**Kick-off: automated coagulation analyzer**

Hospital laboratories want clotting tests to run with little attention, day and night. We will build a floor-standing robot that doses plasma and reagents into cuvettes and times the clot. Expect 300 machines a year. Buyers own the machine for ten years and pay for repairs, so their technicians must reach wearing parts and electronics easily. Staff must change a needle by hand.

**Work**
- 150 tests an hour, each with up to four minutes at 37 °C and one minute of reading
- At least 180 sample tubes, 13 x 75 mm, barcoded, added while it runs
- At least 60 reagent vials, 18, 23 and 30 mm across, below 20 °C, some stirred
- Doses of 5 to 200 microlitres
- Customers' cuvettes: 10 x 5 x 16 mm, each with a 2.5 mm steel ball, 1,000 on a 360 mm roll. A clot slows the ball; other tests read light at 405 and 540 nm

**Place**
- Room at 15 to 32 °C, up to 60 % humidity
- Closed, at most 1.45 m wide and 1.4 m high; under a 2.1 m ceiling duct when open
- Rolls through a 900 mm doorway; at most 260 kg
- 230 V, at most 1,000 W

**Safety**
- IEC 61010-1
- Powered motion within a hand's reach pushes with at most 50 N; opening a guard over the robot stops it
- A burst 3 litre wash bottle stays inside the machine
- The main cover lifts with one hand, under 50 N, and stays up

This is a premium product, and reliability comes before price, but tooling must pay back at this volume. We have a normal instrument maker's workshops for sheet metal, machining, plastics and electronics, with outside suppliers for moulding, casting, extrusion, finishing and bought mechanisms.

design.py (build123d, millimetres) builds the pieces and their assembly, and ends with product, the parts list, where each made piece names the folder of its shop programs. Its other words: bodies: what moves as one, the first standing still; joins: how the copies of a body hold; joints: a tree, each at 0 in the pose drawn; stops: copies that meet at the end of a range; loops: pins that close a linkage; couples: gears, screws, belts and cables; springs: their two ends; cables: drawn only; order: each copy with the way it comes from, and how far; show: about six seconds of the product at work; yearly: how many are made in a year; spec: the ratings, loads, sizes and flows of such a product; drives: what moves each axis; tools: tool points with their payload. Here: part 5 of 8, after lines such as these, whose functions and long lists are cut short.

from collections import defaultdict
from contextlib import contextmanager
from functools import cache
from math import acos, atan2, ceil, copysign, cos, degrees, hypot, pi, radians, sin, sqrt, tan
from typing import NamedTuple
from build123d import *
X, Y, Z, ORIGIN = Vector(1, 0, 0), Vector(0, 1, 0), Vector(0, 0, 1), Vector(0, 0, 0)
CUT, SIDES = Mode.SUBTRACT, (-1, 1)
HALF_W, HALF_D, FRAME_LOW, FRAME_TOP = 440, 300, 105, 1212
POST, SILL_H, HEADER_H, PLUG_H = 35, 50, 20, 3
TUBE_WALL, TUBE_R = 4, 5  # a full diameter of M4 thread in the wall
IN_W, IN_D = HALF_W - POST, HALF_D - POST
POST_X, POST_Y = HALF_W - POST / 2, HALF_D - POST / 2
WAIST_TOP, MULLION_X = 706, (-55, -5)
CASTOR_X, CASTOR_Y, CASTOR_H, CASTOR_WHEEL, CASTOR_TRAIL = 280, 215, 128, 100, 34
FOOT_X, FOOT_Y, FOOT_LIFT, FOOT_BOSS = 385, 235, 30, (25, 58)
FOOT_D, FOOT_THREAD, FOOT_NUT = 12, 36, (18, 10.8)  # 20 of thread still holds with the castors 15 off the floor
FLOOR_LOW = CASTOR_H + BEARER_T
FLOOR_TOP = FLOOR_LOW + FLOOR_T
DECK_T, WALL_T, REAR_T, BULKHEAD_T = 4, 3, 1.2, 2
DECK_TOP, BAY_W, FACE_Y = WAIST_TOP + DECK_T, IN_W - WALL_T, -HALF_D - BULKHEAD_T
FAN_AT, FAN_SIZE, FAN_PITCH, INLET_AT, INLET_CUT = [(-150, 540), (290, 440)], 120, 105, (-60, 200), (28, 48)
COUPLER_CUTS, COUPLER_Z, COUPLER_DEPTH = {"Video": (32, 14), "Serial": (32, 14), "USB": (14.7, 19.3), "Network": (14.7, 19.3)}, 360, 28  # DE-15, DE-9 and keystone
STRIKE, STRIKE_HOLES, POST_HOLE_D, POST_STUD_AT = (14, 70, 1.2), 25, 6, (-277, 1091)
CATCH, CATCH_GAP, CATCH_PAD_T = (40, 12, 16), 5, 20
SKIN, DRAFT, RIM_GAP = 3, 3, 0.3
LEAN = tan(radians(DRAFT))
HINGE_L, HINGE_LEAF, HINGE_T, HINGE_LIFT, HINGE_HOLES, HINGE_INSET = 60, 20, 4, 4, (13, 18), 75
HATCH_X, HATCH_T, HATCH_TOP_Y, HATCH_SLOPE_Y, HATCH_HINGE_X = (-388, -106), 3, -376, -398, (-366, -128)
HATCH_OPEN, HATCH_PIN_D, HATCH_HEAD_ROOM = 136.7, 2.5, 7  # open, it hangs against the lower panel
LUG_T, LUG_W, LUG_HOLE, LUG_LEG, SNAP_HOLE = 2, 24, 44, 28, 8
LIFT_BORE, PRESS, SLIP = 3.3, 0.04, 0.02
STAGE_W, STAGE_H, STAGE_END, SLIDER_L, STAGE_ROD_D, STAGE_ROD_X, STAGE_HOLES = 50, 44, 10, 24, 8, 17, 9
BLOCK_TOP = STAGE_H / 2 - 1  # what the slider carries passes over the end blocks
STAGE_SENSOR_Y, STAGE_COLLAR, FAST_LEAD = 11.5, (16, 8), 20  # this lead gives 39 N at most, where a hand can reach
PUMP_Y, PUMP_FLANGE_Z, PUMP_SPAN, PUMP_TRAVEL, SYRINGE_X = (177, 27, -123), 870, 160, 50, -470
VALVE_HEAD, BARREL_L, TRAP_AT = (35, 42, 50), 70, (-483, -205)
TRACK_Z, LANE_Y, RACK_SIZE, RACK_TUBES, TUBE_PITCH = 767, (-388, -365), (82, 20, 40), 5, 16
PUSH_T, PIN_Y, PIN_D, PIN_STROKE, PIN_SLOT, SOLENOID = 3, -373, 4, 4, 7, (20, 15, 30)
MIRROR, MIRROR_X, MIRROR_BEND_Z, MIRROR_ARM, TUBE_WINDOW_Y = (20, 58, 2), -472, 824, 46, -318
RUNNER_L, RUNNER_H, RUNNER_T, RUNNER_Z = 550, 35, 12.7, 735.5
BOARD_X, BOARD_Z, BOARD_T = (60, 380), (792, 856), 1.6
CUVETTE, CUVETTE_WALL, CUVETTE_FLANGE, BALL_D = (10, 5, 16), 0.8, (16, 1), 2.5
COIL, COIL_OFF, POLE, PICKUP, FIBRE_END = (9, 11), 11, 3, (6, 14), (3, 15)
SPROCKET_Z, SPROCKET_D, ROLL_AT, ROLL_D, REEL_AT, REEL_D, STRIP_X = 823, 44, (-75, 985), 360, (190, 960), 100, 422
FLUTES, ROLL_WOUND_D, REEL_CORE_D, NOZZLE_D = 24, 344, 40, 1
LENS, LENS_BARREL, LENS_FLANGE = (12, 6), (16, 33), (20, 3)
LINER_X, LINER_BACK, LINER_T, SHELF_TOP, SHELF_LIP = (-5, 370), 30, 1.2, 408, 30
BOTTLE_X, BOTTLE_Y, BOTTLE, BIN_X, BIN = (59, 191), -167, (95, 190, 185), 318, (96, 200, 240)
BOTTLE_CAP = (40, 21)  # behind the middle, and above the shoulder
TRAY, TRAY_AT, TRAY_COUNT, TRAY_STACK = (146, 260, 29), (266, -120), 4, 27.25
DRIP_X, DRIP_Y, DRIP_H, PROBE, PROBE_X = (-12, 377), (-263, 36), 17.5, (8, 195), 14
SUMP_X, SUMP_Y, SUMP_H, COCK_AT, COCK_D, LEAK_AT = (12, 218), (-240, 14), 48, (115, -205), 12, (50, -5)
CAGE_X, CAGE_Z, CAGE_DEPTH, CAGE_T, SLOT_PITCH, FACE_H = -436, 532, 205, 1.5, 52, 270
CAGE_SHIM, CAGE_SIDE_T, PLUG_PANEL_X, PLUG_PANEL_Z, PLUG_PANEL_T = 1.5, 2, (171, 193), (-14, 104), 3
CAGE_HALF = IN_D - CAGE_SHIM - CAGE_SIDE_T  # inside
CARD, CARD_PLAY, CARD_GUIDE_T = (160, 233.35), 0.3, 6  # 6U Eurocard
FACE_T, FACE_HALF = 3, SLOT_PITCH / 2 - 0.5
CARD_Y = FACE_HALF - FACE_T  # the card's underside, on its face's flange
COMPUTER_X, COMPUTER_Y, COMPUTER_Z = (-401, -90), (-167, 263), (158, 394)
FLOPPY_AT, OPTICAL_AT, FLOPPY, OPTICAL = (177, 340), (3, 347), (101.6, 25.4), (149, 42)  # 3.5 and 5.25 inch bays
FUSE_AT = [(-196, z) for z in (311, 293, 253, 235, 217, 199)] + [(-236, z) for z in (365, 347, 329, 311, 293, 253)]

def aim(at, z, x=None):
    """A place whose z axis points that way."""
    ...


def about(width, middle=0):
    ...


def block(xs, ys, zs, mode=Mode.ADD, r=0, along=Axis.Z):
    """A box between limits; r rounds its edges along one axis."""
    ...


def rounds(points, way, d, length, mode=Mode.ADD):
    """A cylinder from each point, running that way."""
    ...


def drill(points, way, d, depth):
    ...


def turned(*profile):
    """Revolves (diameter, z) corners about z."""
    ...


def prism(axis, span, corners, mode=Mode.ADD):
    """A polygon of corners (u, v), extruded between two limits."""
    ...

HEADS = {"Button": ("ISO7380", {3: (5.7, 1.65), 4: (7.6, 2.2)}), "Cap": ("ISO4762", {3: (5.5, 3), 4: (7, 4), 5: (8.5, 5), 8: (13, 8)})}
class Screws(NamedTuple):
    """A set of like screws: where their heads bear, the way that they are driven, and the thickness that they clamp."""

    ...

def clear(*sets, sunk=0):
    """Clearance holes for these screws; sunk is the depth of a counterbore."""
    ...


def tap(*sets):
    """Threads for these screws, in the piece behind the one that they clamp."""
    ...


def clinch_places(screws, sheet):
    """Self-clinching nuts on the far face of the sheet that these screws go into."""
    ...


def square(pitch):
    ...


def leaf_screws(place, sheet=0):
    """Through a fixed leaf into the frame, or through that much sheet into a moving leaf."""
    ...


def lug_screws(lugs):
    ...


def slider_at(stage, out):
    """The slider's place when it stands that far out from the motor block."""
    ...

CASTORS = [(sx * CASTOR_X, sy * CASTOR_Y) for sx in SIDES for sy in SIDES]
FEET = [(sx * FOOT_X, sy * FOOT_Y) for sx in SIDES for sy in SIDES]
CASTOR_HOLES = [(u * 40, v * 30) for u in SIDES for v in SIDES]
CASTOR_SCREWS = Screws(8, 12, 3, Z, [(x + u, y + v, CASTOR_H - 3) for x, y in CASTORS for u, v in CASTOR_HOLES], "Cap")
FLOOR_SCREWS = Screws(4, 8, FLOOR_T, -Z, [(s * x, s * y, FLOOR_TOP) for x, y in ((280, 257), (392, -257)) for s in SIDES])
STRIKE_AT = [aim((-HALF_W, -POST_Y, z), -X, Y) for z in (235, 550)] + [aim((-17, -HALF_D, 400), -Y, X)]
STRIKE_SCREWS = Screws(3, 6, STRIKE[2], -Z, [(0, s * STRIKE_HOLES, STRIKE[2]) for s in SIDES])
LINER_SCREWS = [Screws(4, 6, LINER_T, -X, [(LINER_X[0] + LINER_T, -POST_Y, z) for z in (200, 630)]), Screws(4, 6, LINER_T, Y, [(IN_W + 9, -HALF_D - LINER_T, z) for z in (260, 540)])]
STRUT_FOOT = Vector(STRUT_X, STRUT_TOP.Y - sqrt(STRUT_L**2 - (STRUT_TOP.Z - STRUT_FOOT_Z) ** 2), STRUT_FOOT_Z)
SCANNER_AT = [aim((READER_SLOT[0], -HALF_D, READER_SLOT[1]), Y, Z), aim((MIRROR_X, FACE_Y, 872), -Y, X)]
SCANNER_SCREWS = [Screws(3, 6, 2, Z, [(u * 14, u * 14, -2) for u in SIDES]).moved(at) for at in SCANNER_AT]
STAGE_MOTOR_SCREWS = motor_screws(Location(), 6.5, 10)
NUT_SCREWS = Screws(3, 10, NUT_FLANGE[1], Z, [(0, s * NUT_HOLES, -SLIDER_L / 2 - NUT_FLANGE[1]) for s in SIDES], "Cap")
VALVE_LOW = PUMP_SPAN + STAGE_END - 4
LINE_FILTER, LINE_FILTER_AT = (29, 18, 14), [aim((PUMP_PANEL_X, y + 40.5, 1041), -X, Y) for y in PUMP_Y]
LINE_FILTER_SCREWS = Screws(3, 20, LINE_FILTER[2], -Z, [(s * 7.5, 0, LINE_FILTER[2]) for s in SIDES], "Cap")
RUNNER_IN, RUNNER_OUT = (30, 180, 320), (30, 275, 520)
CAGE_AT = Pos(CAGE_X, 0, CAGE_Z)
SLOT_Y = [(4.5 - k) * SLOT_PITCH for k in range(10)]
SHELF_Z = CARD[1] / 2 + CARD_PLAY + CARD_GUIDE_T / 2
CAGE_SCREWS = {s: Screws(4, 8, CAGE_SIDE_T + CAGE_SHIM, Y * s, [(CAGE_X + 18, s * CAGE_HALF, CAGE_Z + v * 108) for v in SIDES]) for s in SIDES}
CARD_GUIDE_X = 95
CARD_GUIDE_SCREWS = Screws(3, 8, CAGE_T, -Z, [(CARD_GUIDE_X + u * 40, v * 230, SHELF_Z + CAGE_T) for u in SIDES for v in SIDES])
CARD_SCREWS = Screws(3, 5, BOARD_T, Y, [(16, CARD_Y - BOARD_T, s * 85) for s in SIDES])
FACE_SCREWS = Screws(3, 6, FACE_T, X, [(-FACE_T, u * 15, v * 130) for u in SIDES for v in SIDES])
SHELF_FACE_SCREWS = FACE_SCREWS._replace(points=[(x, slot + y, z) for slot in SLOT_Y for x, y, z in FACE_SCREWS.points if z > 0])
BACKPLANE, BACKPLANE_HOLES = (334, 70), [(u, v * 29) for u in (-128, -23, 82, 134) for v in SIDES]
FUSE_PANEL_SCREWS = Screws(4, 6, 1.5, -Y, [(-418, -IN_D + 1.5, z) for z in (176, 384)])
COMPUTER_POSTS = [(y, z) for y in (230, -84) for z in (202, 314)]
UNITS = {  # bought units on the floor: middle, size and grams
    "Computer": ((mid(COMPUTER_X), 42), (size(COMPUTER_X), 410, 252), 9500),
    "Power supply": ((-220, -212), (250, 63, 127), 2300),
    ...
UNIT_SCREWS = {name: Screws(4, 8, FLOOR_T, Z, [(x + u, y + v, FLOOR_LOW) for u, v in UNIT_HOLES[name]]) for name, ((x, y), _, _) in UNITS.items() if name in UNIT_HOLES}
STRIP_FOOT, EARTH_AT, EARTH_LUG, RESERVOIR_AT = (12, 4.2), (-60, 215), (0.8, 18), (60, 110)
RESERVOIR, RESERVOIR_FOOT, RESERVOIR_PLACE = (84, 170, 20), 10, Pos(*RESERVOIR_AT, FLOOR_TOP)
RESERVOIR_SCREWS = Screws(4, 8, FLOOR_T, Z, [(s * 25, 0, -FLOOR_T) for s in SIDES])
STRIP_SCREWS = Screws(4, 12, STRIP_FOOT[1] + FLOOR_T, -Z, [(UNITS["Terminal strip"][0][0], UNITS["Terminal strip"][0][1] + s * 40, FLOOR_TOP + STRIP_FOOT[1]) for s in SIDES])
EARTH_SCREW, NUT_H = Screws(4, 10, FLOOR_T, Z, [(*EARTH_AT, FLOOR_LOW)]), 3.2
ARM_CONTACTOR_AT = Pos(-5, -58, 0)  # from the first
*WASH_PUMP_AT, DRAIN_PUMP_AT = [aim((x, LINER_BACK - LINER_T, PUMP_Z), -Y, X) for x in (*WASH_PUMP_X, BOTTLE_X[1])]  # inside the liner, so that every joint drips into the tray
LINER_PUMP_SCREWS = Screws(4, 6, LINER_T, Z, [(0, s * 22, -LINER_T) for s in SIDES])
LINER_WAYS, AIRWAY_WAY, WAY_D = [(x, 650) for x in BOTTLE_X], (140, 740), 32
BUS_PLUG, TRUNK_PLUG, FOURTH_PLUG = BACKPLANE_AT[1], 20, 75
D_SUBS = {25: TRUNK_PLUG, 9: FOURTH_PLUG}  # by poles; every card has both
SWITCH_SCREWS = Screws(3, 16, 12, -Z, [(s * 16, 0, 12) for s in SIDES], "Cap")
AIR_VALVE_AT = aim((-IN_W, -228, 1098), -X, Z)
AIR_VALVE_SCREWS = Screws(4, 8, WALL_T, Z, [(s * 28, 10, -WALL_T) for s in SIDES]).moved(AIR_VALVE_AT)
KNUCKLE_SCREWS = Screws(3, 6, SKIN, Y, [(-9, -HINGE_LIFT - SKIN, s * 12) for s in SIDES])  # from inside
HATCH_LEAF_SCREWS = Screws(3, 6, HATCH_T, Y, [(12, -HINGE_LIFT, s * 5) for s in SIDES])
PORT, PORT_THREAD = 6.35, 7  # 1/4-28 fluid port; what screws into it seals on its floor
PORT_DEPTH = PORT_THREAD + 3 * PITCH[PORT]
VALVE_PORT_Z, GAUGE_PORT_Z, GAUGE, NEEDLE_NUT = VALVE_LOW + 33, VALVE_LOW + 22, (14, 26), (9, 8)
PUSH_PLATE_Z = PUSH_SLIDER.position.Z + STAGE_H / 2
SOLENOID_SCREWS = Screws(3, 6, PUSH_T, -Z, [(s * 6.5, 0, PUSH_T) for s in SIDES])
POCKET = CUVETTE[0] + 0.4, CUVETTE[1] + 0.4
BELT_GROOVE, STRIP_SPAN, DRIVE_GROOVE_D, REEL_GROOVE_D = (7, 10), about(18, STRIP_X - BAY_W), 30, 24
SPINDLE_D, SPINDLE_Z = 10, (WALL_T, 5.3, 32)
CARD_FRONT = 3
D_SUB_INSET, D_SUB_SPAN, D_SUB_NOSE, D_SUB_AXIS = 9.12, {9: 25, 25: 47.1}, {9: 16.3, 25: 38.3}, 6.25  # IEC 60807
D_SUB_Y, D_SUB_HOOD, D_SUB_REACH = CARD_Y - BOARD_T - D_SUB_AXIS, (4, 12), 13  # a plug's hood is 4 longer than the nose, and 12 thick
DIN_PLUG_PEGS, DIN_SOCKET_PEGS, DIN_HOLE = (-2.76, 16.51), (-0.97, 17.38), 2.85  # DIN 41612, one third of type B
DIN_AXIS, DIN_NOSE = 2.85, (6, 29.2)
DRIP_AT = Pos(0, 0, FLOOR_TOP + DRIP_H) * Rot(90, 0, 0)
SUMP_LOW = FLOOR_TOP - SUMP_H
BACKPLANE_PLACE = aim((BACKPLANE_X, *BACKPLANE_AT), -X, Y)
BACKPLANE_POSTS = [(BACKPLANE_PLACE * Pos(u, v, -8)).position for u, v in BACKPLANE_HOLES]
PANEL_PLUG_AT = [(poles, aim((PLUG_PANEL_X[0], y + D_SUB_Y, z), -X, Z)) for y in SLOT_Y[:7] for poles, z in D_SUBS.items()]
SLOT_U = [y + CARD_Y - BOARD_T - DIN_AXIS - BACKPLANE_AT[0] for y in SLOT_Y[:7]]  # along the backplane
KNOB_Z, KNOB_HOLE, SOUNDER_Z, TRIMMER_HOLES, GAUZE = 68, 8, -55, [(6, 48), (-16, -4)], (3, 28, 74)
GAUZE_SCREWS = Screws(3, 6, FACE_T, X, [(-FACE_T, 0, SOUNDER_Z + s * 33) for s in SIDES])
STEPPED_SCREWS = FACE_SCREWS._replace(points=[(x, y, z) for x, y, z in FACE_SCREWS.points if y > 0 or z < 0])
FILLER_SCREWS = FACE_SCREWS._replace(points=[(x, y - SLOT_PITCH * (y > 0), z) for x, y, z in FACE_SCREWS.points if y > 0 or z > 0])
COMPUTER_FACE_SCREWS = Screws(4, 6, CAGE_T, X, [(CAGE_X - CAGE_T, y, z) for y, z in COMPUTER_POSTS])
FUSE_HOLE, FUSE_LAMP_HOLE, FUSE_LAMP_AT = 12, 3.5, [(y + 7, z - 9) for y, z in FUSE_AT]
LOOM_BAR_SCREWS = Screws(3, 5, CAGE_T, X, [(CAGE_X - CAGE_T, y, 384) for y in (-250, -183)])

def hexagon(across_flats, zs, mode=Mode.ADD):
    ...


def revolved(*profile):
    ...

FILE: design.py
def make_hatch_knuckle():
    """Its foot lies at y = -HINGE_LIFT, and its pin is tight in the leaf's eye."""
    with BuildPart() as part:
        rounds([Z * -18], Z, 6, 36)
        block((-16, 0), (-HINGE_LIFT, -1), about(36))
        block((-3.2, 4), (-5, 5), about(18.2), CUT)
        rounds([Z * -10], Z, HATCH_PIN_D + PRESS, 20)
        tap(KNUCKLE_SCREWS)
    return part.part


def make_hatch_leaf():
    """Lies on the hatch's lower edge, which stands at x = HINGE_LIFT."""
    with BuildPart() as part:
        rounds([Z * -9], Z, 6, 18)
        block((0, HINGE_LIFT + 14), (HATCH_T - HINGE_LIFT, HATCH_T - HINGE_LIFT + 3), about(18))
        drill([Z * -9], Z, HATCH_PIN_D, 18)
        tap(HATCH_LEAF_SCREWS)
    return part.part


GAS_SPRING_EYES_L = 365  # length extended, between the eyes' middles
GAS_SPRING_EYES_STROKE = 150  # stroke
GAS_SPRING_EYES_ROD = 6  # rod diameter
GAS_SPRING_EYES_TUBE = 15  # tube diameter
GAS_SPRING_EYES_BODY = 180  # tube length
GAS_SPRING_EYES_PIN = 6.1  # hole in the eye
GAS_SPRING_EYES_EYE = 12  # eye's outer diameter
GAS_SPRING_EYES_T = 6  # eye's thickness
GAS_SPRING_EYES_END = 16  # eye's middle to its shoulder


def gas_spring_eyes_helper(x, way):
    with BuildPart() as eye:  # a flat eye at x, its neck pointing along way
        Cylinder(GAS_SPRING_EYES_EYE / 2, GAS_SPRING_EYES_T)
        with Locations((way * (GAS_SPRING_EYES_END - 3) / 2, 0, 0)):
            Box(GAS_SPRING_EYES_END - 3, 0.8 * GAS_SPRING_EYES_EYE, GAS_SPRING_EYES_T)
        with Locations(Location((way * (GAS_SPRING_EYES_END - 1.5), 0, 0), (0, 90, 0))):
            Cylinder(0.45 * GAS_SPRING_EYES_EYE, 3)  # the round shoulder
        Cylinder(GAS_SPRING_EYES_PIN / 2, GAS_SPRING_EYES_T, mode=Mode.SUBTRACT)
    return eye.part.moved(Location((x, 0, 0)))


def make_gas_spring_eyes_tube():
    with BuildPart() as tube:
        with Locations(Location((GAS_SPRING_EYES_END, 0, 0), (0, 90, 0))):
            Cylinder(GAS_SPRING_EYES_TUBE / 2, GAS_SPRING_EYES_BODY, align=(Align.CENTER, Align.CENTER, Align.MIN))
        fillet(tube.faces().sort_by(Axis.X)[0].edges(), 0.2 * GAS_SPRING_EYES_TUBE)
        fillet(tube.faces().sort_by(Axis.X)[-1].edges(), 0.1 * GAS_SPRING_EYES_TUBE)
        with Locations(Location((GAS_SPRING_EYES_END + GAS_SPRING_EYES_BODY - 0.6 * GAS_SPRING_EYES_TUBE, 0, 0), (0, 90, 0))):
            Torus(GAS_SPRING_EYES_TUBE / 2 + 0.6, 1.2, mode=Mode.SUBTRACT)  # the groove rolled in to hold the rod's guide
        with Locations(Location((GAS_SPRING_EYES_END + GAS_SPRING_EYES_BODY, 0, 0), (0, 90, 0))):
            Cylinder(GAS_SPRING_EYES_ROD / 2 + 0.1, GAS_SPRING_EYES_BODY - 6, align=(Align.CENTER, Align.CENTER, Align.MAX), mode=Mode.SUBTRACT)
        add(gas_spring_eyes_helper(0, 1))
    return tube.part


def make_gas_spring_eyes_rod():
    with BuildPart() as rod:
        with Locations(Location((GAS_SPRING_EYES_L - GAS_SPRING_EYES_END, 0, 0), (0, 90, 0))):
            Cylinder(GAS_SPRING_EYES_ROD / 2, GAS_SPRING_EYES_L - 2 * GAS_SPRING_EYES_END - 8 - GAS_SPRING_EYES_STROKE, align=(Align.CENTER, Align.CENTER, Align.MAX))  # its inner end stops short of the tube's end when pushed in
        add(gas_spring_eyes_helper(GAS_SPRING_EYES_L, -1))
    return rod.part


def make_castor_plate():
    under = CASTOR_H - 3
    with BuildPart() as part:
        block(about(100), about(85), (under, CASTOR_H), r=8)
        turned((0, under), (12, under), (12, under - 14.2), (20, under - 14.2), (20, under - 16), (0, under - 16))  # king pin
        drill([(u, v, CASTOR_H) for u, v in CASTOR_HOLES], -Z, 9, 3)
    return part.part


def make_castor_fork():
    top, axle = CASTOR_H, CASTOR_WHEEL / 2
    with BuildPart() as part:
        turned((12.1, top - 3), (64, top - 3), (64, top - 17), (12.1, top - 17))
        for s in SIDES:
            prism("y", (s * 19.5, s * 22), [(-22, top - 14), (26, top - 14), (CASTOR_TRAIL + 12, axle), (CASTOR_TRAIL + 6, axle - 11), (CASTOR_TRAIL - 10, axle - 8)])
        rounds([(CASTOR_TRAIL, -23, axle)], Y, 9.95, 46)
    return part.part


def make_castor_wheel():
    half = [(10, 19), (24, 19), (28, 6), (44, 6), (46, 13), (52, 13), (54, 6), (70, 6), (74, 16), (CASTOR_WHEEL - 8, 16), (CASTOR_WHEEL, 8)]
    return revolved(*half, *[(d, -z) for d, z in half[::-1]])


def make_levelling_foot():
    with BuildPart() as part:
        turned((0, 0), (42, 0), (42, 5), (16, 12), (FOOT_D, 12), (FOOT_D, FLOOR_LOW - FOOT_LIFT - 1), (0, FLOOR_LOW - FOOT_LIFT - 1))
        hexagon(14, (12, 20))
    return part.part


def make_post_plug():
    with BuildPart() as part:
        block(about(POST), about(POST), (0, PLUG_H), r=TUBE_R)
        block(*[about(POST - 2 * TUBE_WALL + 2 * PRESS)] * 2, (-4, 0), r=TUBE_R - TUBE_WALL + PRESS)
    return part.part


def make_outer_runner():
    with BuildPart() as part:
        block((2, RUNNER_T), (0, RUNNER_L), about(RUNNER_H))
        block((4, RUNNER_T - 2.5), (0, RUNNER_L), about(24.2), CUT)
        block((0, 5), (0, RUNNER_L), about(18.2), CUT)
        drill([(RUNNER_T, y, 0) for y in RUNNER_OUT], -X, 4, 3)
    return part.part


def make_inner_runner():
    with BuildPart() as part:
        block((0, 5), (0, RUNNER_L), about(18))
        block((4.1, 9), (0, RUNNER_L), about(24))
        drill([(0, y, 0) for y in RUNNER_IN], X, 4, 5)
    return part.part


def make_air_fitting():
    """Its thread points down from z = 0."""
    return revolved((3, -5), (5, -5), (5, 0), (8, 0), (8, 11), (6, 12), (3, 12))


PORT_SPIGOT = PORT_THREAD - 1.5


def port_spigot(bore, way):
    """Profile of a 1/4-28 thread and its PTFE nose, which reaches the port's floor before the shoulder seats."""
    return [(d, way * z) for d, z in ((PORT, -0.5), (PORT, PORT_SPIGOT), (5, PORT_SPIGOT), (5, PORT_DEPTH), (bore, PORT_DEPTH))]


def port_fitting(across, high, bore=1.7):
    return revolved(*port_spigot(bore, -1), (bore, high), (across - 2, high), (across, high - 1), (across, 0.5))


def make_pressure_sensor():
    d, length = GAUGE
    with BuildPart() as part:
        add(port_fitting(d - 2, 6))
        rounds([Z * 5], Z, d, length - 5)
    return part.part


JET_AXIS, JET_REACH = 10, 17


def make_jet_fitting():
    """A swivel elbow; its thread points down from z = 0, and its socket along x."""
    with BuildPart() as part:
        turned((0, -5), (5, -5), (5, 0), (9, 0), (9, JET_AXIS + 4), (0, JET_AXIS + 4))
        rounds([Z * JET_AXIS], X, 10, JET_REACH)
        drill([Z * -5], Z, 3, JET_AXIS + 5)
        drill([Z * JET_AXIS - X * 2], X, 6, JET_REACH + 2)
    return part.part


def make_syringe_barrel():
    return revolved((2.6, -BARREL_L), (9, -BARREL_L), (9, -0.5), *port_spigot(1, 1), (1, 0), (2.6, 0))


def make_plunger():
    """With the slider on its collar, the tip stands 1 short of the glass."""
    length = VALVE_LOW - STAGE_END - SLIDER_L / 2 - PUMP_TRAVEL - 7
    return revolved((0, -8), (3, -8), (3, 0), (8, 0), (8, 10), (2.5, 10), (2.5, length), (0, length))


def make_wash_valve():
    with BuildPart() as part:
        add(port_fitting(10, 8))
        block(about(20), about(18), (6, 34), r=2)
    return part.part


def make_line_filter():
    w, h, t = LINE_FILTER
    with BuildPart() as part:
        block(about(w), about(h), (0, t), r=1.5)
        clear(LINE_FILTER_SCREWS)
    return part.part


def box_unit(xs, ys, zs, *screws, r=3):
    """A bought unit's case, with the threads for its screws."""
    with BuildPart() as part:
        block(xs, ys, zs, r=r)
        tap(*screws)
    return part.part


def floor_unit(name):
    (x, y), (w, d, h), _ = UNITS[name]
    return box_unit(about(w, x), about(d, y), (FLOOR_TOP, FLOOR_TOP + h), UNIT_SCREWS[name])


def make_vacuum_pump():
    """Two heads: one draws on the reservoir, the other draws room air through its filter and blows the jets."""
    (x, y), (_, _, h), _ = UNITS["Vacuum pump"]
    with BuildPart() as part:
        add(floor_unit("Vacuum pump"))
        rounds([(x + 48, y + 22, FLOOR_TOP + h)], Z, 24, 30)
    return part.part


def scanner():
    return box_unit(about(50), about(46), (0, 66), SCANNER_SCREWS[0].moved(SCANNER_AT[0].inverse()))


def make_tube_reader():
    """Its window looks down on the mirror, which turns the scan line upright on the tubes in the lane, 90 mm along the beam."""
    with BuildPart() as part:
        add(scanner())
        block(about(14), (-23, -22), about(20, FACE_Y - TUBE_WINDOW_Y), CUT, 2, Axis.Y)
    return part.part


def make_drive_coil():
    """Its iron core ends in a shoe that points along x, at the ball."""
    d, h = COIL
    with BuildPart() as part:
        rounds([Z * POLE], Z, d, h)
        block((-POLE / 2, COIL_OFF - POCKET[0] / 2 - 0.1), about(POLE), (0, POLE))
    return part.part


def make_condenser():
    d, thick = LENS
    with BuildPart() as part:
        with BuildSketch(Plane.XZ):
            with BuildLine():
                Polyline((0, -thick), (0, 0), (d / 2, 0), (d / 2, -thick / 3))
                TangentArc((0, -thick), (d / 2, -thick / 3), tangent=(1, 0))
            make_face()
        revolve(axis=Axis.Z)
    return part.part


def make_terminal_strip():
    (x, y), (w, d, h), _ = UNITS["Terminal strip"]
    with BuildPart() as part:
        block(about(w, x), about(d, y), (FLOOR_TOP, FLOOR_TOP + STRIP_FOOT[1]), r=3)
        block(about(w, x), about(d - 2 * STRIP_FOOT[0], y), (FLOOR_TOP, FLOOR_TOP + h))
        clear(STRIP_SCREWS)
    return part.part


def make_earth_lug():
    thick, reach = EARTH_LUG
    with BuildPart() as part:
        block(about(8), (-4, reach - 6), (0, thick), r=3)
        rounds([(0, reach, 2)], -Y, 4, 8)
        drill([ORIGIN], Z, 4.3, thick)
    return part.part


def make_computer():
    with BuildPart() as part:
        add(floor_unit("Computer"))
        drill([(COMPUTER_X[0], y, z) for y, z in COMPUTER_POSTS], X, 4, 8)
    return part.part


def make_disk_drives():
    front = CAGE_X - CAGE_T - 1.5
    with BuildPart() as part:
        block((COMPUTER_X[0] - 3, COMPUTER_X[0]), (OPTICAL_AT[0], FLOPPY_AT[0]), about(20, FLOPPY_AT[1]))
        for (y, z), (w, h) in ((FLOPPY_AT, FLOPPY), (OPTICAL_AT, OPTICAL)):
            block((front, COMPUTER_X[0]), about(w, y), about(h, z))
            block((front, front + 1), about(w - 12, y), about(h / 3, z + h / 6), CUT)  # slot and tray
            block((front - 1, front), about(12, y - w / 3), about(4, z - h / 4))  # eject button
            drill([(front, y + (27 if w < 120 else -27), z - h / 3)], X, 3, 1)  # lamp
        block((front, front + 4), about(36, FLOPPY_AT[0]), about(FLOPPY[1] - 5, FLOPPY_AT[1]), CUT, 2, Axis.X)  # finger recess
    return part.part


def fan(side, pitch):
    with BuildPart() as part:
        block(about(side), about(side), (0, 25), r=side / 20)
        drill([ORIGIN], Z, side - 5, 25)
        rounds([Z * 2], Z, 0.35 * side, 21)
        with PolarLocations(0.32 * side, 7):
            with Locations(Location((0, 0, 12), (35, 0, 0))):
                Box(0.35 * side, side / 5, 1.5)
        drill([(u, v, 0) for u, v in square(pitch)], Z, 4, 10)
    return part.part


def liner_pump(w, h, depth):
    return box_unit(about(w), about(h), (0, depth), LINER_PUMP_SCREWS)


def make_pin_solenoid():
    """Hangs from z = 0; a spring inside draws its pin down."""
    w, d, h = SOLENOID
    with BuildPart() as part:
        add(box_unit(about(w), about(d), (-h, 0), SOLENOID_SCREWS, r=1))
        drill([ORIGIN], -Z, PIN_D + 0.1, h - 6)
    return part.part


def make_store_pin():
    top = TRACK_Z - 1 - PUSH_PLATE_Z
    return revolved((0, 6 - SOLENOID[2]), (PIN_D, 6 - SOLENOID[2]), (PIN_D, top - 0.5), (PIN_D - 1, top), (0, top))


def make_drain_cock():
    """Its spigot points down from the sump's floor, at z = 0."""
    with BuildPart() as part:
        turned((8, SKIN), (COCK_D - 0.1, SKIN), (COCK_D - 0.1, 0), (22, 0), (22, -18), (12, -18), (12, -28), (8, -28))
        rounds([(0, -9, -9)], -Y, 8, 8)
        block(about(30), (-21, -17), about(8, -9), r=2, along=Axis.Y)
    return part.part


def snap_in(hole, panel, flange, depth):
    """A round part for a hole in a panel: its flange lies above z = 0, and a barb catches behind the panel."""
    return revolved((0, -depth), (hole - 0.4, -depth), (hole - 0.4, -panel - 3), (hole + 0.8, -panel), (hole - 0.1, -panel), (hole - 0.1, 0), (flange[0], 0), (flange[0] - 1, flange[1]), (0, flange[1]))


def make_post_stud():
    with BuildPart() as part:
        add(snap_in(POST_HOLE_D, TUBE_WALL, (13, 3), 8))
        block(about(14), about(1.2), (1.5, 3), CUT)
    return part.part


def make_snap_stud():
    """Screws into a cover's lug at z = 0; its split head springs through the bulkhead, and lets go at 40 N."""
    neck = SNAP_HOLE - 0.2
    with BuildPart() as part:
        turned((0, -5), (4, -5), (4, 0), (neck, 0), (neck, BULKHEAD_T), (SNAP_HOLE + 0.8, BULKHEAD_T + 0.5), (SNAP_HOLE - 2, BULKHEAD_T + 6), (0, BULKHEAD_T + 6))
        block(about(1.6), about(2 * SNAP_HOLE), (1, BULKHEAD_T + 6), CUT)
    return part.part


def make_mains_inlet():
    w, h = INLET_CUT
    with BuildPart() as part:
        block(about(w + 5), about(h + 5), (0, 2.5), r=2)
        block(about(w - 0.2), about(h - 0.2), (-30, 0), r=1.5)
        prism("y", about(20), [(w / 2 + 0.4, -REAR_T), (-w / 2 - 0.4, -REAR_T), (1 - w / 2, -6), (w / 2 - 1, -6)])
        block(about(22), about(16, -12), (-14, 2.5), CUT, 3)
        block(about(18), about(12, 14), (2.5, 5.5), r=1)  # rocker
    return part.part


def coupler(kind):
    """A socket on both sides of the rear panel."""
    w, h = COUPLER_CUTS[kind]
    with BuildPart() as part:
        block(about(w + 4), about(h + 4), (0, 2), r=2)
        block(about(w - 0.2), about(h - 0.2), (-COUPLER_DEPTH, 0), r=1.5)
        prism("y", about(8), [(w / 2 + 0.4, -REAR_T), (-w / 2 - 0.4, -REAR_T), (1 - w / 2, -6), (w / 2 - 1, -6)])
        block(*[about(v) for v in {"USB": (12.5, 5.1), "Network": (11.9, 8.4)}.get(kind, (16.9, 8.3))], (-7, 2), CUT, 0.5)
    return part.part


def grommet(sheet, hole=WAY_D, wall=3):
    bore = hole - 2 * wall
    return revolved((bore, -2), (hole + 4, -2), (hole + 4, 0), (hole, 0), (hole, sheet), (hole + 2, sheet), (hole - 1, sheet + 3), (bore, sheet + 3))


def make_bottle():
    (w, d, h), (y, cap) = BOTTLE, BOTTLE_CAP
    with BuildPart() as part:
        for t, mode in ((0, Mode.ADD), (1.5, CUT)):
            body = Solid.make_box(w - 2 * t, d - 2 * t, h - 2 * t, Plane((t - w / 2, t - d / 2, t)))
            add(body.fillet(16 - t, body.edges()), mode=mode)
        rounds([(0, y, h - 1)], Z, 48, cap + 1)
        drill([(0, y, h - 2)], Z, 9, cap + 2)
        drill([(PROBE_X, y, h - 2)], Z, PROBE[0] + 0.2, cap + 2)
    return part.part


def make_vacuum_reservoir():
    d, h, cap = RESERVOIR
    with BuildPart() as part:
        turned((0, 0), (d - 4, 0), (d, 2), (d, h - cap), (d - 2, h - cap), (d - 2, h), (8, h), (8, h - cap - 2), (d - 4, h - cap - 2), (d - 4, RESERVOIR_FOOT), (0, RESERVOIR_FOOT))
        tap(RESERVOIR_SCREWS)
    return part.part


TRAP_D, TRAP_JAR, TRAP_CAP, TRAP_PORT = 48, 82, 44, (36, 118)


def make_trap_cap():
    reach, z = TRAP_PORT
    with BuildPart() as part:
        turned((0, TRAP_JAR), (TRAP_D, TRAP_JAR), (TRAP_D, z - 6), (TRAP_D - 8, z - 6), (TRAP_D - 8, TRAP_JAR + TRAP_CAP), (0, TRAP_JAR + TRAP_CAP))
        rounds([(0, -reach, z)], Y, 10, 2 * reach)
    return part.part


def make_trap_jar():
    return revolved((0, 0), (TRAP_D - 4, 0), (TRAP_D, 2), (TRAP_D, TRAP_JAR), (TRAP_D - 4, TRAP_JAR), (TRAP_D - 4, 3), (0, 3))


def make_level_probe():
    """Its head rests on the bottle's cap, at z = 0."""
    d, length = PROBE
    return revolved((0, -length), (d, -length), (d, 0), (d + 6, 0), (d + 6, 6), (0, 6))


def vial(d, h):
    return revolved((0, 0), (d, 0), (d, h - 8), (13, h - 4), (13, h), (10, h), (10, h - 5), (d - 2, h - 9), (d - 2, 1), (0, 1))


def make_cuvette():
    """Its flanges rest on z = 0; the ball swings on two curved tracks in the floor."""
    (w, d, h), (span, thick) = CUVETTE, CUVETTE_FLANGE
    with BuildPart() as part:
        block(about(span), about(d), (0, thick), r=1)
        block(about(w), about(d), (thick - h, 0), r=1.6)
        chamfer(part.faces().sort_by(Axis.Z)[0].edges(), 1)
        block(about(w - 2 * CUVETTE_WALL), about(d - 2 * CUVETTE_WALL), (thick - h + 3, thick), CUT, 0.8)
        with BuildPart(mode=CUT):
            rounds([(0, -d / 2 + CUVETTE_WALL, TRACK_LOW + TRACK_R)], Y, 2 * TRACK_R, d - 2 * CUVETTE_WALL)
            rounds([(0, -0.7, TRACK_LOW + TRACK_R)], Y, 2 * TRACK_R + 1, 1.4)
            block(about(w - 2 * CUVETTE_WALL), about(d), (-h, thick - h + 3), Mode.INTERSECT)
    return part.part


TRACK_R, TRACK_LOW = 9, CUVETTE_FLANGE[1] - CUVETTE[2] + 1.5
BALL_Z = TRACK_LOW + sqrt((BALL_D / 2) ** 2 - 0.7**2)


def make_ball():
    with BuildPart() as part:
        Sphere(BALL_D / 2)
    return part.part


DRAG_T = 2


def make_cuvette_roll():
    (a, b), hub = STRIP_SPAN, (SPINDLE_Z[1], SPINDLE_Z[2] - DRAG_T + 0.3)
    with BuildPart() as part:
        turned((SPINDLE_D, hub[0]), (40, hub[0]), (40, a), (ROLL_D, a), (ROLL_D, a + 1), (ROLL_WOUND_D, a + 1), (ROLL_WOUND_D, b - 1), (ROLL_D, b - 1), (ROLL_D, b), (40, b), (40, hub[1]), (SPINDLE_D, hub[1]))
        with Locations((0, 0, b)):
            with PolarLocations(ROLL_D / 3.4, 6):
                Hole(34, 1)
    return part.part


def make_card_plug():
    """Its origin lies on the card's rear edge, on the side of the parts."""
    with BuildPart() as part:
        block((-5.3, 1.2), about(38.1), (0, 6))
        block((0.2, 7.4), about(31.7), about(8.6, DIN_AXIS))
        block((1.2, 7.4), about(DIN_NOSE[1] + 0.5), about(DIN_NOSE[0] + 0.5, DIN_AXIS), CUT)
        rounds([(DIN_PLUG_PEGS[0], s * DIN_PLUG_PEGS[1], 0) for s in SIDES], -Z, DIN_HOLE - 0.15, BOARD_T)
    return part.part


def make_slot_socket():
    with BuildPart() as part:
        block(about(8.1), about(39.8), (0, 5.2))
        block(about(DIN_NOSE[0]), about(DIN_NOSE[1]), (5.2, 11.5))
        chamfer(part.faces().sort_by(Axis.Z)[-1].edges(), 0.6)
        rounds([(DIN_SOCKET_PEGS[0], s * DIN_SOCKET_PEGS[1], 0) for s in SIDES], -Z, DIN_HOLE - 0.15, BOARD_T)
    return part.part


def d_sub_socket(poles):
    """Its origin lies on the card's rear edge, on the side of the parts."""
    with BuildPart() as part:
        block((0, 6.2), about(D_SUB_NOSE[poles]), about(7.9, D_SUB_AXIS), r=2, along=Axis.X)
        chamfer(part.faces().sort_by(Axis.X)[-1].edges(), 0.8)
        block((-12.4, 0), about(D_SUB_SPAN[poles] + 6), (0, 2 * D_SUB_AXIS))
        rounds([(-D_SUB_INSET, s * D_SUB_SPAN[poles] / 2, 0) for s in SIDES], -Z, 3, BOARD_T)
    return part.part


def d_sub_plug(poles):
    """Its flange lies on z = 0, its shell faces the card, and two barbs on its hood catch behind the panel."""
    nose, (longer, thick) = D_SUB_NOSE[poles], D_SUB_HOOD
    with BuildPart() as part:
        block(about(nose + 1.6), about(9.5), (0, 7.4), r=2.8)
        block(about(nose + 0.4), about(8.3), (1.4, 7.4), CUT, 2.2)
        block(about(D_SUB_SPAN[poles] + 6), about(thick + 2), (0, 1.2), r=1)
        block(about(nose + longer), about(thick), (-D_SUB_REACH, 0), r=1)
        prism("x", about(10), [(s * (thick / 2 + out), -PLUG_PANEL_T - back) for s, out, back in ((1, 0.8, 0), (-1, 0.8, 0), (-1, 0, 5), (1, 0, 5))])
    return part.part


def make_lid_switch():
    with BuildPart() as part:
        block(about(44), about(HEADER_H - 2), (0, 12), r=2)
        clear(SWITCH_SCREWS)
    return part.part


def make_switch_magnet():
    return box_unit(about(30), about(12), (0, 10), r=2)


def make_air_valves():
    with BuildPart() as part:
        add(box_unit(about(70), about(42), (0, 30), AIR_VALVE_SCREWS.moved(AIR_VALVE_AT.inverse())))
        for k in (-1, 0, 1):
            block(about(18, k * 22), about(36), (30, 48), r=2)
        rounds([(35, 0, 15)], X, 10, 18)  # tee
        rounds([(48, -12, 15)], Y, 11, 24)
    return part.part


def make_door_catch():
    """Bonded inside a door's free return; its poles, at z = 0, hold on the steel post or its strike plate."""
    long, wide, high = CATCH
    with BuildPart() as part:
        prism("x", about(long), [(0, 0), (-wide, 0), (-wide, CATCH_GAP + high), (-high * LEAN, CATCH_GAP + high), (0, CATCH_GAP)])
    return part.part


# ---------------------------------------------------------------- assembly, in the order in which it is built

HOME = Location()
places, bodies = defaultdict(list), defaultdict(list, frame=[])
order, joins, joints, couples, drives, stops, springs, tools, cables, screw_kinds = [], [], [], [], [], [], [], [], [], {}


class Bench(NamedTuple):
    """Where a sub-assembly lies, the body that it belongs to, and its steps."""

    at: Location
    body: str
    steps: list


benches = [Bench(HOME, "frame", order)]


def point(p):
    return [round(v, 3) for v in (benches[-1].at * Pos(p)).position]


def direction(way):
    return [round(v, 5) for v in Plane(benches[-1].at * aim(ORIGIN, way)).z_dir]


def copy(name, at=HOME, body=None):
    places[name].append(benches[-1].at * at)
    label = f"{name}-{len(places[name])}"
    bodies[body or benches[-1].body].append(label)
    return label


def step(labels, way=None, travel=60):
    """Puts copies in from that way: a direction, a list of moves from their place outward, or a word for what has no way in."""
    how = {}
    if isinstance(way, str):
        how = {"in_place": way}
    elif isinstance(way, list):
        how = {"path": [[round(v * move.length, 2) for v in direction(move)] for move in way]}
    elif way is not None:
        how = {"from": direction(way), "travel": travel}
    benches[-1].steps.append({"put": list(labels), **how})


def put(name, at=HOME, way=None, travel=60, body=None, **fixed):
    """One copy; fixed names its joins, as weld=[...], glue=..., press=... or rests=..."""
    label = copy(name, at, body)
    step([label], way, travel)
    for kind, others in fixed.items():
        joins.extend([label, other, kind] for other in ([others] if isinstance(others, str) else others))
    return label


def fasten(*sets, body=None, then=()):
    """Screws come in along their axis, or by the further moves of then."""
    for s in sets:
        name = f"{s.head} screw M{s.d}x{s.length}"
        screw_kinds[name] = f"{HEADS[s.head][0]} M{s.d}x{s.length}"
        step([copy(name, aim(p, -s.way), body) for p in s.points], [-s.way * (s.length + 2), *then] if then else -s.way, s.length + 2)


def clinch(screws, sheet, thick):
    for at in clinch_places(screws, thick):
        put(f"Clinch nut M{screws.d}", at, screws.way, 5, press=sheet)


def stand_off(name, points, way):
    step([copy(name, aim(p, way)) for p in points], way, 10)


@contextmanager
def within(at=HOME, body=None):
    """Works in a sub-assembly's own coordinates."""
    benches.append(Bench(benches[-1].at * at, body or benches[-1].body, benches[-1].steps))
    yield
    benches.pop()


@contextmanager
def aside(name, way, travel=60, at=HOME, body=None):
    """Builds a sub-assembly on the bench, then puts it in as one."""
    benches.append(Bench(benches[-1].at * at, body or benches[-1].body, []))
    yield
    steps = benches.pop().steps
    benches[-1].steps.append({"group": name, "steps": steps})
    step(["@" + name], way, travel)


def joint(name, kind, at, axis, span=None, on=None, **more):
    """A joint that moves the body of the same name."""
    entry = {"name": name, "type": kind, "on": on or benches[-1].body, "moves": name, "at": point(at), "axis": direction(axis), **more}
    joints.append({**entry, "range": list(span)} if span else entry)


def stepper(name, at, way=-Z, frame=17, turn=0, case=0):
    """A stepper with its rotor on a hinge of that name; turn is the shaft's angle, and case that of the case, for its socket."""
    with within(at):
        unit = copy(f"Stepper {frame}", Rot(0, 0, case)), copy(f"Stepper {frame} shaft", Rot(0, 0, turn), name)
        step(unit, way, 40)
        joint(name, "hinge", ORIGIN, Z)
    return unit

def drive(name, motor, torque, lever, speed):
    """Rated at half of the stepper's holding torque; lever is the travel for a radian of the motor, in mm."""
    drives.append({"joint": name, "by": list(motor), "rated": round(500 * torque / lever, 2), "peak": round(800 * torque / lever, 2), "speed": speed})


TORQUE = {17: 0.26, 23: 0.55}  # N m, holding


def grub(at, shaft_d, body, length=4):
    """A set screw on the flat of a motor's shaft; at lies on the shaft's axis."""
    put(f"Set screw M3x{length}", at * aim((0, shaft_d / 2 - 0.5 + length, 0), Y), Plane(at).y_dir, 20, body)


def sensor(face, way, wall, name="Home sensor", then=()):
    """Screwed in until its face lies at that point, and locked by a nut on the wall, so far behind the face."""
    for piece, back in ((name, 0), ("Sensor nut", wall)):
        put(piece, aim(Vector(face) + way * back, way), [way * 20, *then])


def stage_sensor():
    sensor((0, STAGE_SENSOR_Y, STAGE_END / 2), Y, BLOCK_TOP - STAGE_SENSOR_Y)


def screw_stage(name, kind, span, out, travel, lead, speed):
    """Motor block, two rods, slider and end block; the slider stands out from the motor block, and its body has this name."""
    rotor, end = f"{name} screw", STAGE_END + span
    first = put("Stage motor block")
    motor = copy(f"{kind} motor", Rot(0, 0, 90)), copy(f"{kind} lead screw", body=rotor)
    step(motor, -Z, end + 110)
    fasten(STAGE_MOTOR_SCREWS)
    step([copy(f"{kind} rod", Pos(s * STAGE_ROD_X, 0, 2.1)) for s in SIDES], Z, 20)
    with aside(f"{name} slider", Z, end + 110, slider_at(HOME, out), name):
        slider = put("Stage slider")
        nut = put(f"{kind} nut", way=-Z, travel=20)
        fasten(NUT_SCREWS)
    short = travel + SLIDER_L < span
    if short:
        seat_at = Pos(STAGE_ROD_X, 0, STAGE_END + SLIDER_L + travel)
        collar = put("Stage collar", seat_at * Rot(0, 0, 90), Z, span)
        put("Set screw M3x4", seat_at * aim((0, STAGE_ROD_D / 2 + 4, STAGE_COLLAR[1] / 2), Y), Y, 10)
    with aside(f"{name} end", Z, 50, Pos(0, 0, end)):
        last = put("Stage end block")
        put("Screw bush", way=Z, travel=15, press=last)
    joint(name, "slide", slider_at(HOME, out).position, Z, (-out, travel - out))
    joint(rotor, "hinge", ORIGIN, Z)
    couples.append({"follows": rotor, "drive": name, "ratio": -360 / lead, "between": [motor[1], nut], "unit": True})
    drive(name, motor, TORQUE[17] * (0.35 if lead == 2 else 0.6), lead / 2 / pi, speed)  # with the screw's efficiency
    stops.append({"joint": name, "at": -out, "between": [slider, first]})
    stops.append({"joint": name, "at": travel - out, "between": [slider, collar if short else last]})


def hang(fixed, moving, body):
    """Hinges, screwed to the frame."""
    for a, b in zip(fixed, moving):
        step([copy("Hinge leaf", a), copy("Hinge knuckle", b, body)], Plane(a).y_dir, 30)
        fasten(leaf_screws(a))


def bond_lugs(lugs, cover):
    for at in lugs:
        with aside(f"lug {len(places['Cover lug']) + 1}", Y, 40):
            clinch(lug_screws([at]), put("Cover lug", at, glue=cover), LUG_T)


def snap_lugs(lugs, cover):
    """Lugs whose studs snap into the bulkhead, so that the cover pulls off from the front."""
    bond_lugs(lugs, cover)
    for at in lugs:
        put("Snap stud", at * aim((LUG_HOLE, 0, 0), -Z), Y, 10, snap="Bulkhead-1")


def build_frame():
    """Jig-welded, then powder coated as one."""
    front, rear = Pos(0, -POST_Y, 0), Pos(0, POST_Y, 0)
    left, right = Pos(-POST_X, 0, 0), Pos(POST_X, 0, 0)
    low, waist, top = Pos(0, 0, FRAME_LOW), Pos(0, 0, WAIST_TOP), Pos(0, 0, FRAME_TOP)
    sill = put("Long sill", front * low)
    posts = [put("Front left post", way=-X, weld=sill), put("Front right post", way=X, weld=sill)]
    mullion = put("Mullion", way=Z, weld=sill)
    front_rail = put("Waist rail", front * waist, -Y, weld=posts + [mullion])
    put("Header", front * top, -Y, weld=posts)
    sides = [[put(name, side * level, Y, weld=post) for name, level in zip(names, (low, waist, top))] for side, post, names in ((left, posts[0], ("Side sill", "Loader rail", "Strut rail")), (right, posts[1], ("Side sill", "Side rail", "Strut rail")))]
    for s, side in zip(SIDES, sides):
        put("Rail boss", aim((s * IN_W, STRUT_FOOT.Y, STRUT_FOOT.Z), -X * s), -X * s, weld=side[-1])
    backs = [put("Rear left post", way=Y, weld=sides[0]), put("Rear right post", way=Y, weld=sides[1])]
    rear_sill = put("Long sill", rear * low * Rot(0, 0, 180), Y, weld=backs)
    put("Waist rail", rear * waist, Y, weld=backs)
    put("Hinge rail", rear * top, Y, weld=backs)
    for turn, side in ((180, sides[0]), (0, sides[1])):
        bearer = put("Castor bearer", Rot(0, 0, turn), -Z, weld=[sill, rear_sill, side[0]])
        for s in SIDES:
            put("Foot boss", Rot(0, 0, turn) * Pos(FOOT_X, s * FOOT_Y, CASTOR_H - FOOT_BOSS[1]), -Z, weld=bearer)
    put("Bulkhead", way=-Y, weld=[sill, front_rail, posts[0], mullion])
    put("Door rest", way=-Z, weld=sill)
    for post, (sx, sy) in zip(posts + backs, ((-1, -1), (1, -1), (-1, 1), (1, 1))):
        put("Post plug", Pos(sx * POST_X, sy * POST_Y, FRAME_TOP - PLUG_H), Z, press=post)
    put("Post stud", aim((-HALF_W, *POST_STUD_AT), -X), -X, 20, snap=posts[0])
    for at in STRIKE_AT:
        put("Strike plate", at, Plane(at).z_dir)
        fasten(STRIKE_SCREWS.moved(at))
    for k, (x, y) in enumerate(CASTORS, 1):
        axle, fork, wheel = (x + CASTOR_TRAIL, y, CASTOR_WHEEL / 2), f"castor {k}", f"castor {k} wheel"
        step([copy("Castor plate", Pos(x, y, 0)), copy("Castor fork", Pos(x, y, 0), fork), copy("Castor wheel", aim(axle, Y), wheel)], -Z)
        joint(fork, "hinge", (x, y, CASTOR_H - 10), Z)
        joint(wheel, "hinge", axle, Y, on=fork)
    fasten(CASTOR_SCREWS)
    for k, (x, y) in enumerate(FEET, 1):
        with aside(f"foot {k}", -Z, 70):
            put("Levelling foot", Pos(x, y, FOOT_LIFT))
            put("Foot nut", Pos(x, y, CASTOR_H - FOOT_BOSS[1] - FOOT_NUT[1]), Z, 80)


def build_lower_bays():
    with aside("floor", [Z * 30, Y * 650]):
        floor = put("Floor")
        for name in ("Power supply", "Chiller", "Vacuum pump", "Contactor"):
            put(name, way=Z)
            fasten(UNIT_SCREWS[name])
        put("Contactor", ARM_CONTACTOR_AT, Z)
        fasten(UNIT_SCREWS["Contactor"].moved(ARM_CONTACTOR_AT))
        put("Vacuum reservoir", RESERVOIR_PLACE, Z)
        fasten(RESERVOIR_SCREWS.moved(RESERVOIR_PLACE))
        fasten(EARTH_SCREW)  # a stud of its own, with the lug locked between two nuts
        for name, z in (("Earth nut", 0), ("Earth lug", NUT_H), ("Earth nut", NUT_H + EARTH_LUG[0])):
            put(name, Pos(*EARTH_AT, FLOOR_TOP + z), Z, 12)
    fasten(FLOOR_SCREWS)
    put("Terminal strip", way=Z, travel=1200)
    fasten(STRIP_SCREWS)
    with aside("drip tray", Z, 1200):
        tray = put("Drip tray", DRIP_AT)
        put("Drain cock", Pos(*COCK_AT, SUMP_LOW), -Z, glue=tray)
        put("Leak sensor", Pos(*LEAK_AT, SUMP_LOW + SKIN), Z, glue=tray)
    joins.append([tray, floor, "rests"])
    with aside("bay", -Y, 450):
        liner = put("Bay liner")
        shelf = put("Shelf", way=-Y, travel=350, weld=liner)  # spot welds
        put("Bottle guide", way=Z, travel=300, weld=shelf)
        put("Tube grommet", aim((*LEAK_AT, SHELF_TOP), -Z), Z, 20, snap=shelf)
        for name, at in [*[("Wash pump", at) for at in WASH_PUMP_AT], ("Drain pump", DRAIN_PUMP_AT)]:
            put(name, at, -Y)
            fasten(LINER_PUMP_SCREWS.moved(at))
        for x, z in LINER_WAYS:
            put("Thin grommet", aim((x, LINER_BACK, z), -Y), Y, 20, snap=liner)
    fasten(*LINER_SCREWS)
    under = put("Bay floor", way=[Z * 25, Y * -400], rests=tray)
    for k in range(TRAY_COUNT):
        under = put("Rack tray", Pos(*TRAY_AT, FLOOR_TOP + SKIN + LINER_T + TRAY[2] + k * TRAY_STACK) * Rot(90, 0, 0), [Z * 25, Y * -400], rests=under)
    for x in BOTTLE_X:
        with aside(f"bottle at {x}", -Y, 300, Pos(x, BOTTLE_Y, SHELF_TOP)):
            bottle = put("Bottle")
            put("Level probe", Pos(PROBE_X, BOTTLE_CAP[0], BOTTLE[2] + BOTTLE_CAP[1]), Z, 240, rests=bottle)
        joins.append([bottle, shelf, "rests"])
    with aside("bin", -Y, 300, Pos(BIN_X, -165, SHELF_TOP)):
        base = put("Bin floor")
        first = put("Bin wall", way=Z, weld=base)
        put("Bin wall", Rot(0, 0, 180), Y, weld=[base, first])
    joins.append([base, shelf, "rests"])


def build_electronics():
    step([copy("Computer"), copy("Disk drives")], [Z * 20, X * -400])
    fasten(UNIT_SCREWS["Computer"])
    with aside("fuses", -X):
        panel = put("Fuse panel")
        for y, z in FUSE_AT:
            put("Fuse holder", aim((CAGE_X - CAGE_T, y, z), -X), -X, 40, snap=panel)
        for y, z in FUSE_LAMP_AT:
            put("Fuse lamp", aim((CAGE_X - CAGE_T, y, z), -X), -X, 20, snap=panel)
        put("Loom bar", way=X)
        fasten(LOOM_BAR_SCREWS)
    fasten(FUSE_PANEL_SCREWS, then=[Y * 100, X * -60])
    stand_off("Standoff M4x35", [(COMPUTER_X[0], y, z) for y, z in COMPUTER_POSTS], -X)
    put("Computer face", way=-X)
    fasten(COMPUTER_FACE_SCREWS)
    with within(CAGE_AT):
        with aside("card cage", -X, 260):
            top = put("Cage shelf")
            clinch(SHELF_FACE_SCREWS, top, CAGE_T)
            sides = [put("Cage side", Pos(0, s * (CAGE_HALF + CAGE_SIDE_T / 2), 0), Y * s, weld=top) for s in SIDES]
            with aside("lower cage shelf", -Z, at=Rot(180, 0, 0)):
                clinch(SHELF_FACE_SCREWS, put("Cage shelf", weld=sides), CAGE_T)
            put("Cage back", way=X, weld=sides)
            plugs = put("Plug panel", way=X, weld=sides)
            for poles, at in PANEL_PLUG_AT:
                put(f"Loom plug {poles}", at, -X, 20, snap=plugs)
            put("Card guide", Pos(CARD_GUIDE_X, 0, -SHELF_Z), -X, 200)
            put("Card guide", Pos(CARD_GUIDE_X, 0, SHELF_Z) * Rot(0, 180, 0), -X, 200)
            fasten(CARD_GUIDE_SCREWS, CARD_GUIDE_SCREWS.moved(Rot(180, 0, 0)))
            stand_off("Standoff M3x8", BACKPLANE_POSTS, -X)
            with aside("backplane", -X, 200, BACKPLANE_PLACE):
                backplane = put("Backplane")
                for u in SLOT_U:
                    put("Slot socket", Pos(u, 0, BOARD_T), Z, 10, solder=backplane)
            fasten(board_screws(BACKPLANE_HOLES).moved(BACKPLANE_PLACE))
        step([copy("Cage shim", Pos(0, s * (IN_D - CAGE_SHIM / 2), 0)) for s in SIDES], -X, 40)
    fasten(*CAGE_SCREWS.values())
    for k, y in enumerate(SLOT_Y[:7]):
        with within(Pos(CAGE_X, y, CAGE_Z)):
            with aside(f"card {k + 1}", -X, 200):
                face = put("Card face" if k < 6 else "Control face")
                with aside(f"board {k + 1}", -Y, at=aim((CARD_FRONT + CARD[0] / 2, CARD_Y, 0), -Y)):
                    card = put("Axis card" if k < 6 else "Control card")
                    put("Card plug", Pos(CARD[0] / 2, BUS_PLUG, BOARD_T), Z, 10, solder=card)
                    for poles, v in D_SUBS.items():
                        put(f"Card socket {poles}", Pos(CARD[0] / 2, v, BOARD_T), Z, 10, solder=card)
                fasten(CARD_SCREWS)
                if k == 6:
                    put("Sounder gauze", way=-Y)
                    fasten(GAUZE_SCREWS)
                    put("Volume knob", aim((-FACE_T, 0, KNOB_Z), -X), -X, 30, snap=face)
            fasten(FACE_SCREWS)
    for name, slot, screws in (("Wide face", 7, STEPPED_SCREWS), ("Filler face", 7, FILLER_SCREWS), ("Dark face", 9, FACE_SCREWS)):
        with within(Pos(CAGE_X, SLOT_Y[slot], CAGE_Z)):
            put(name, way=-X)
            fasten(screws)


def board_screws(holes):
    return Screws(3, 6, BOARD_T, -Z, [(u, v, BOARD_T) for u, v in holes])
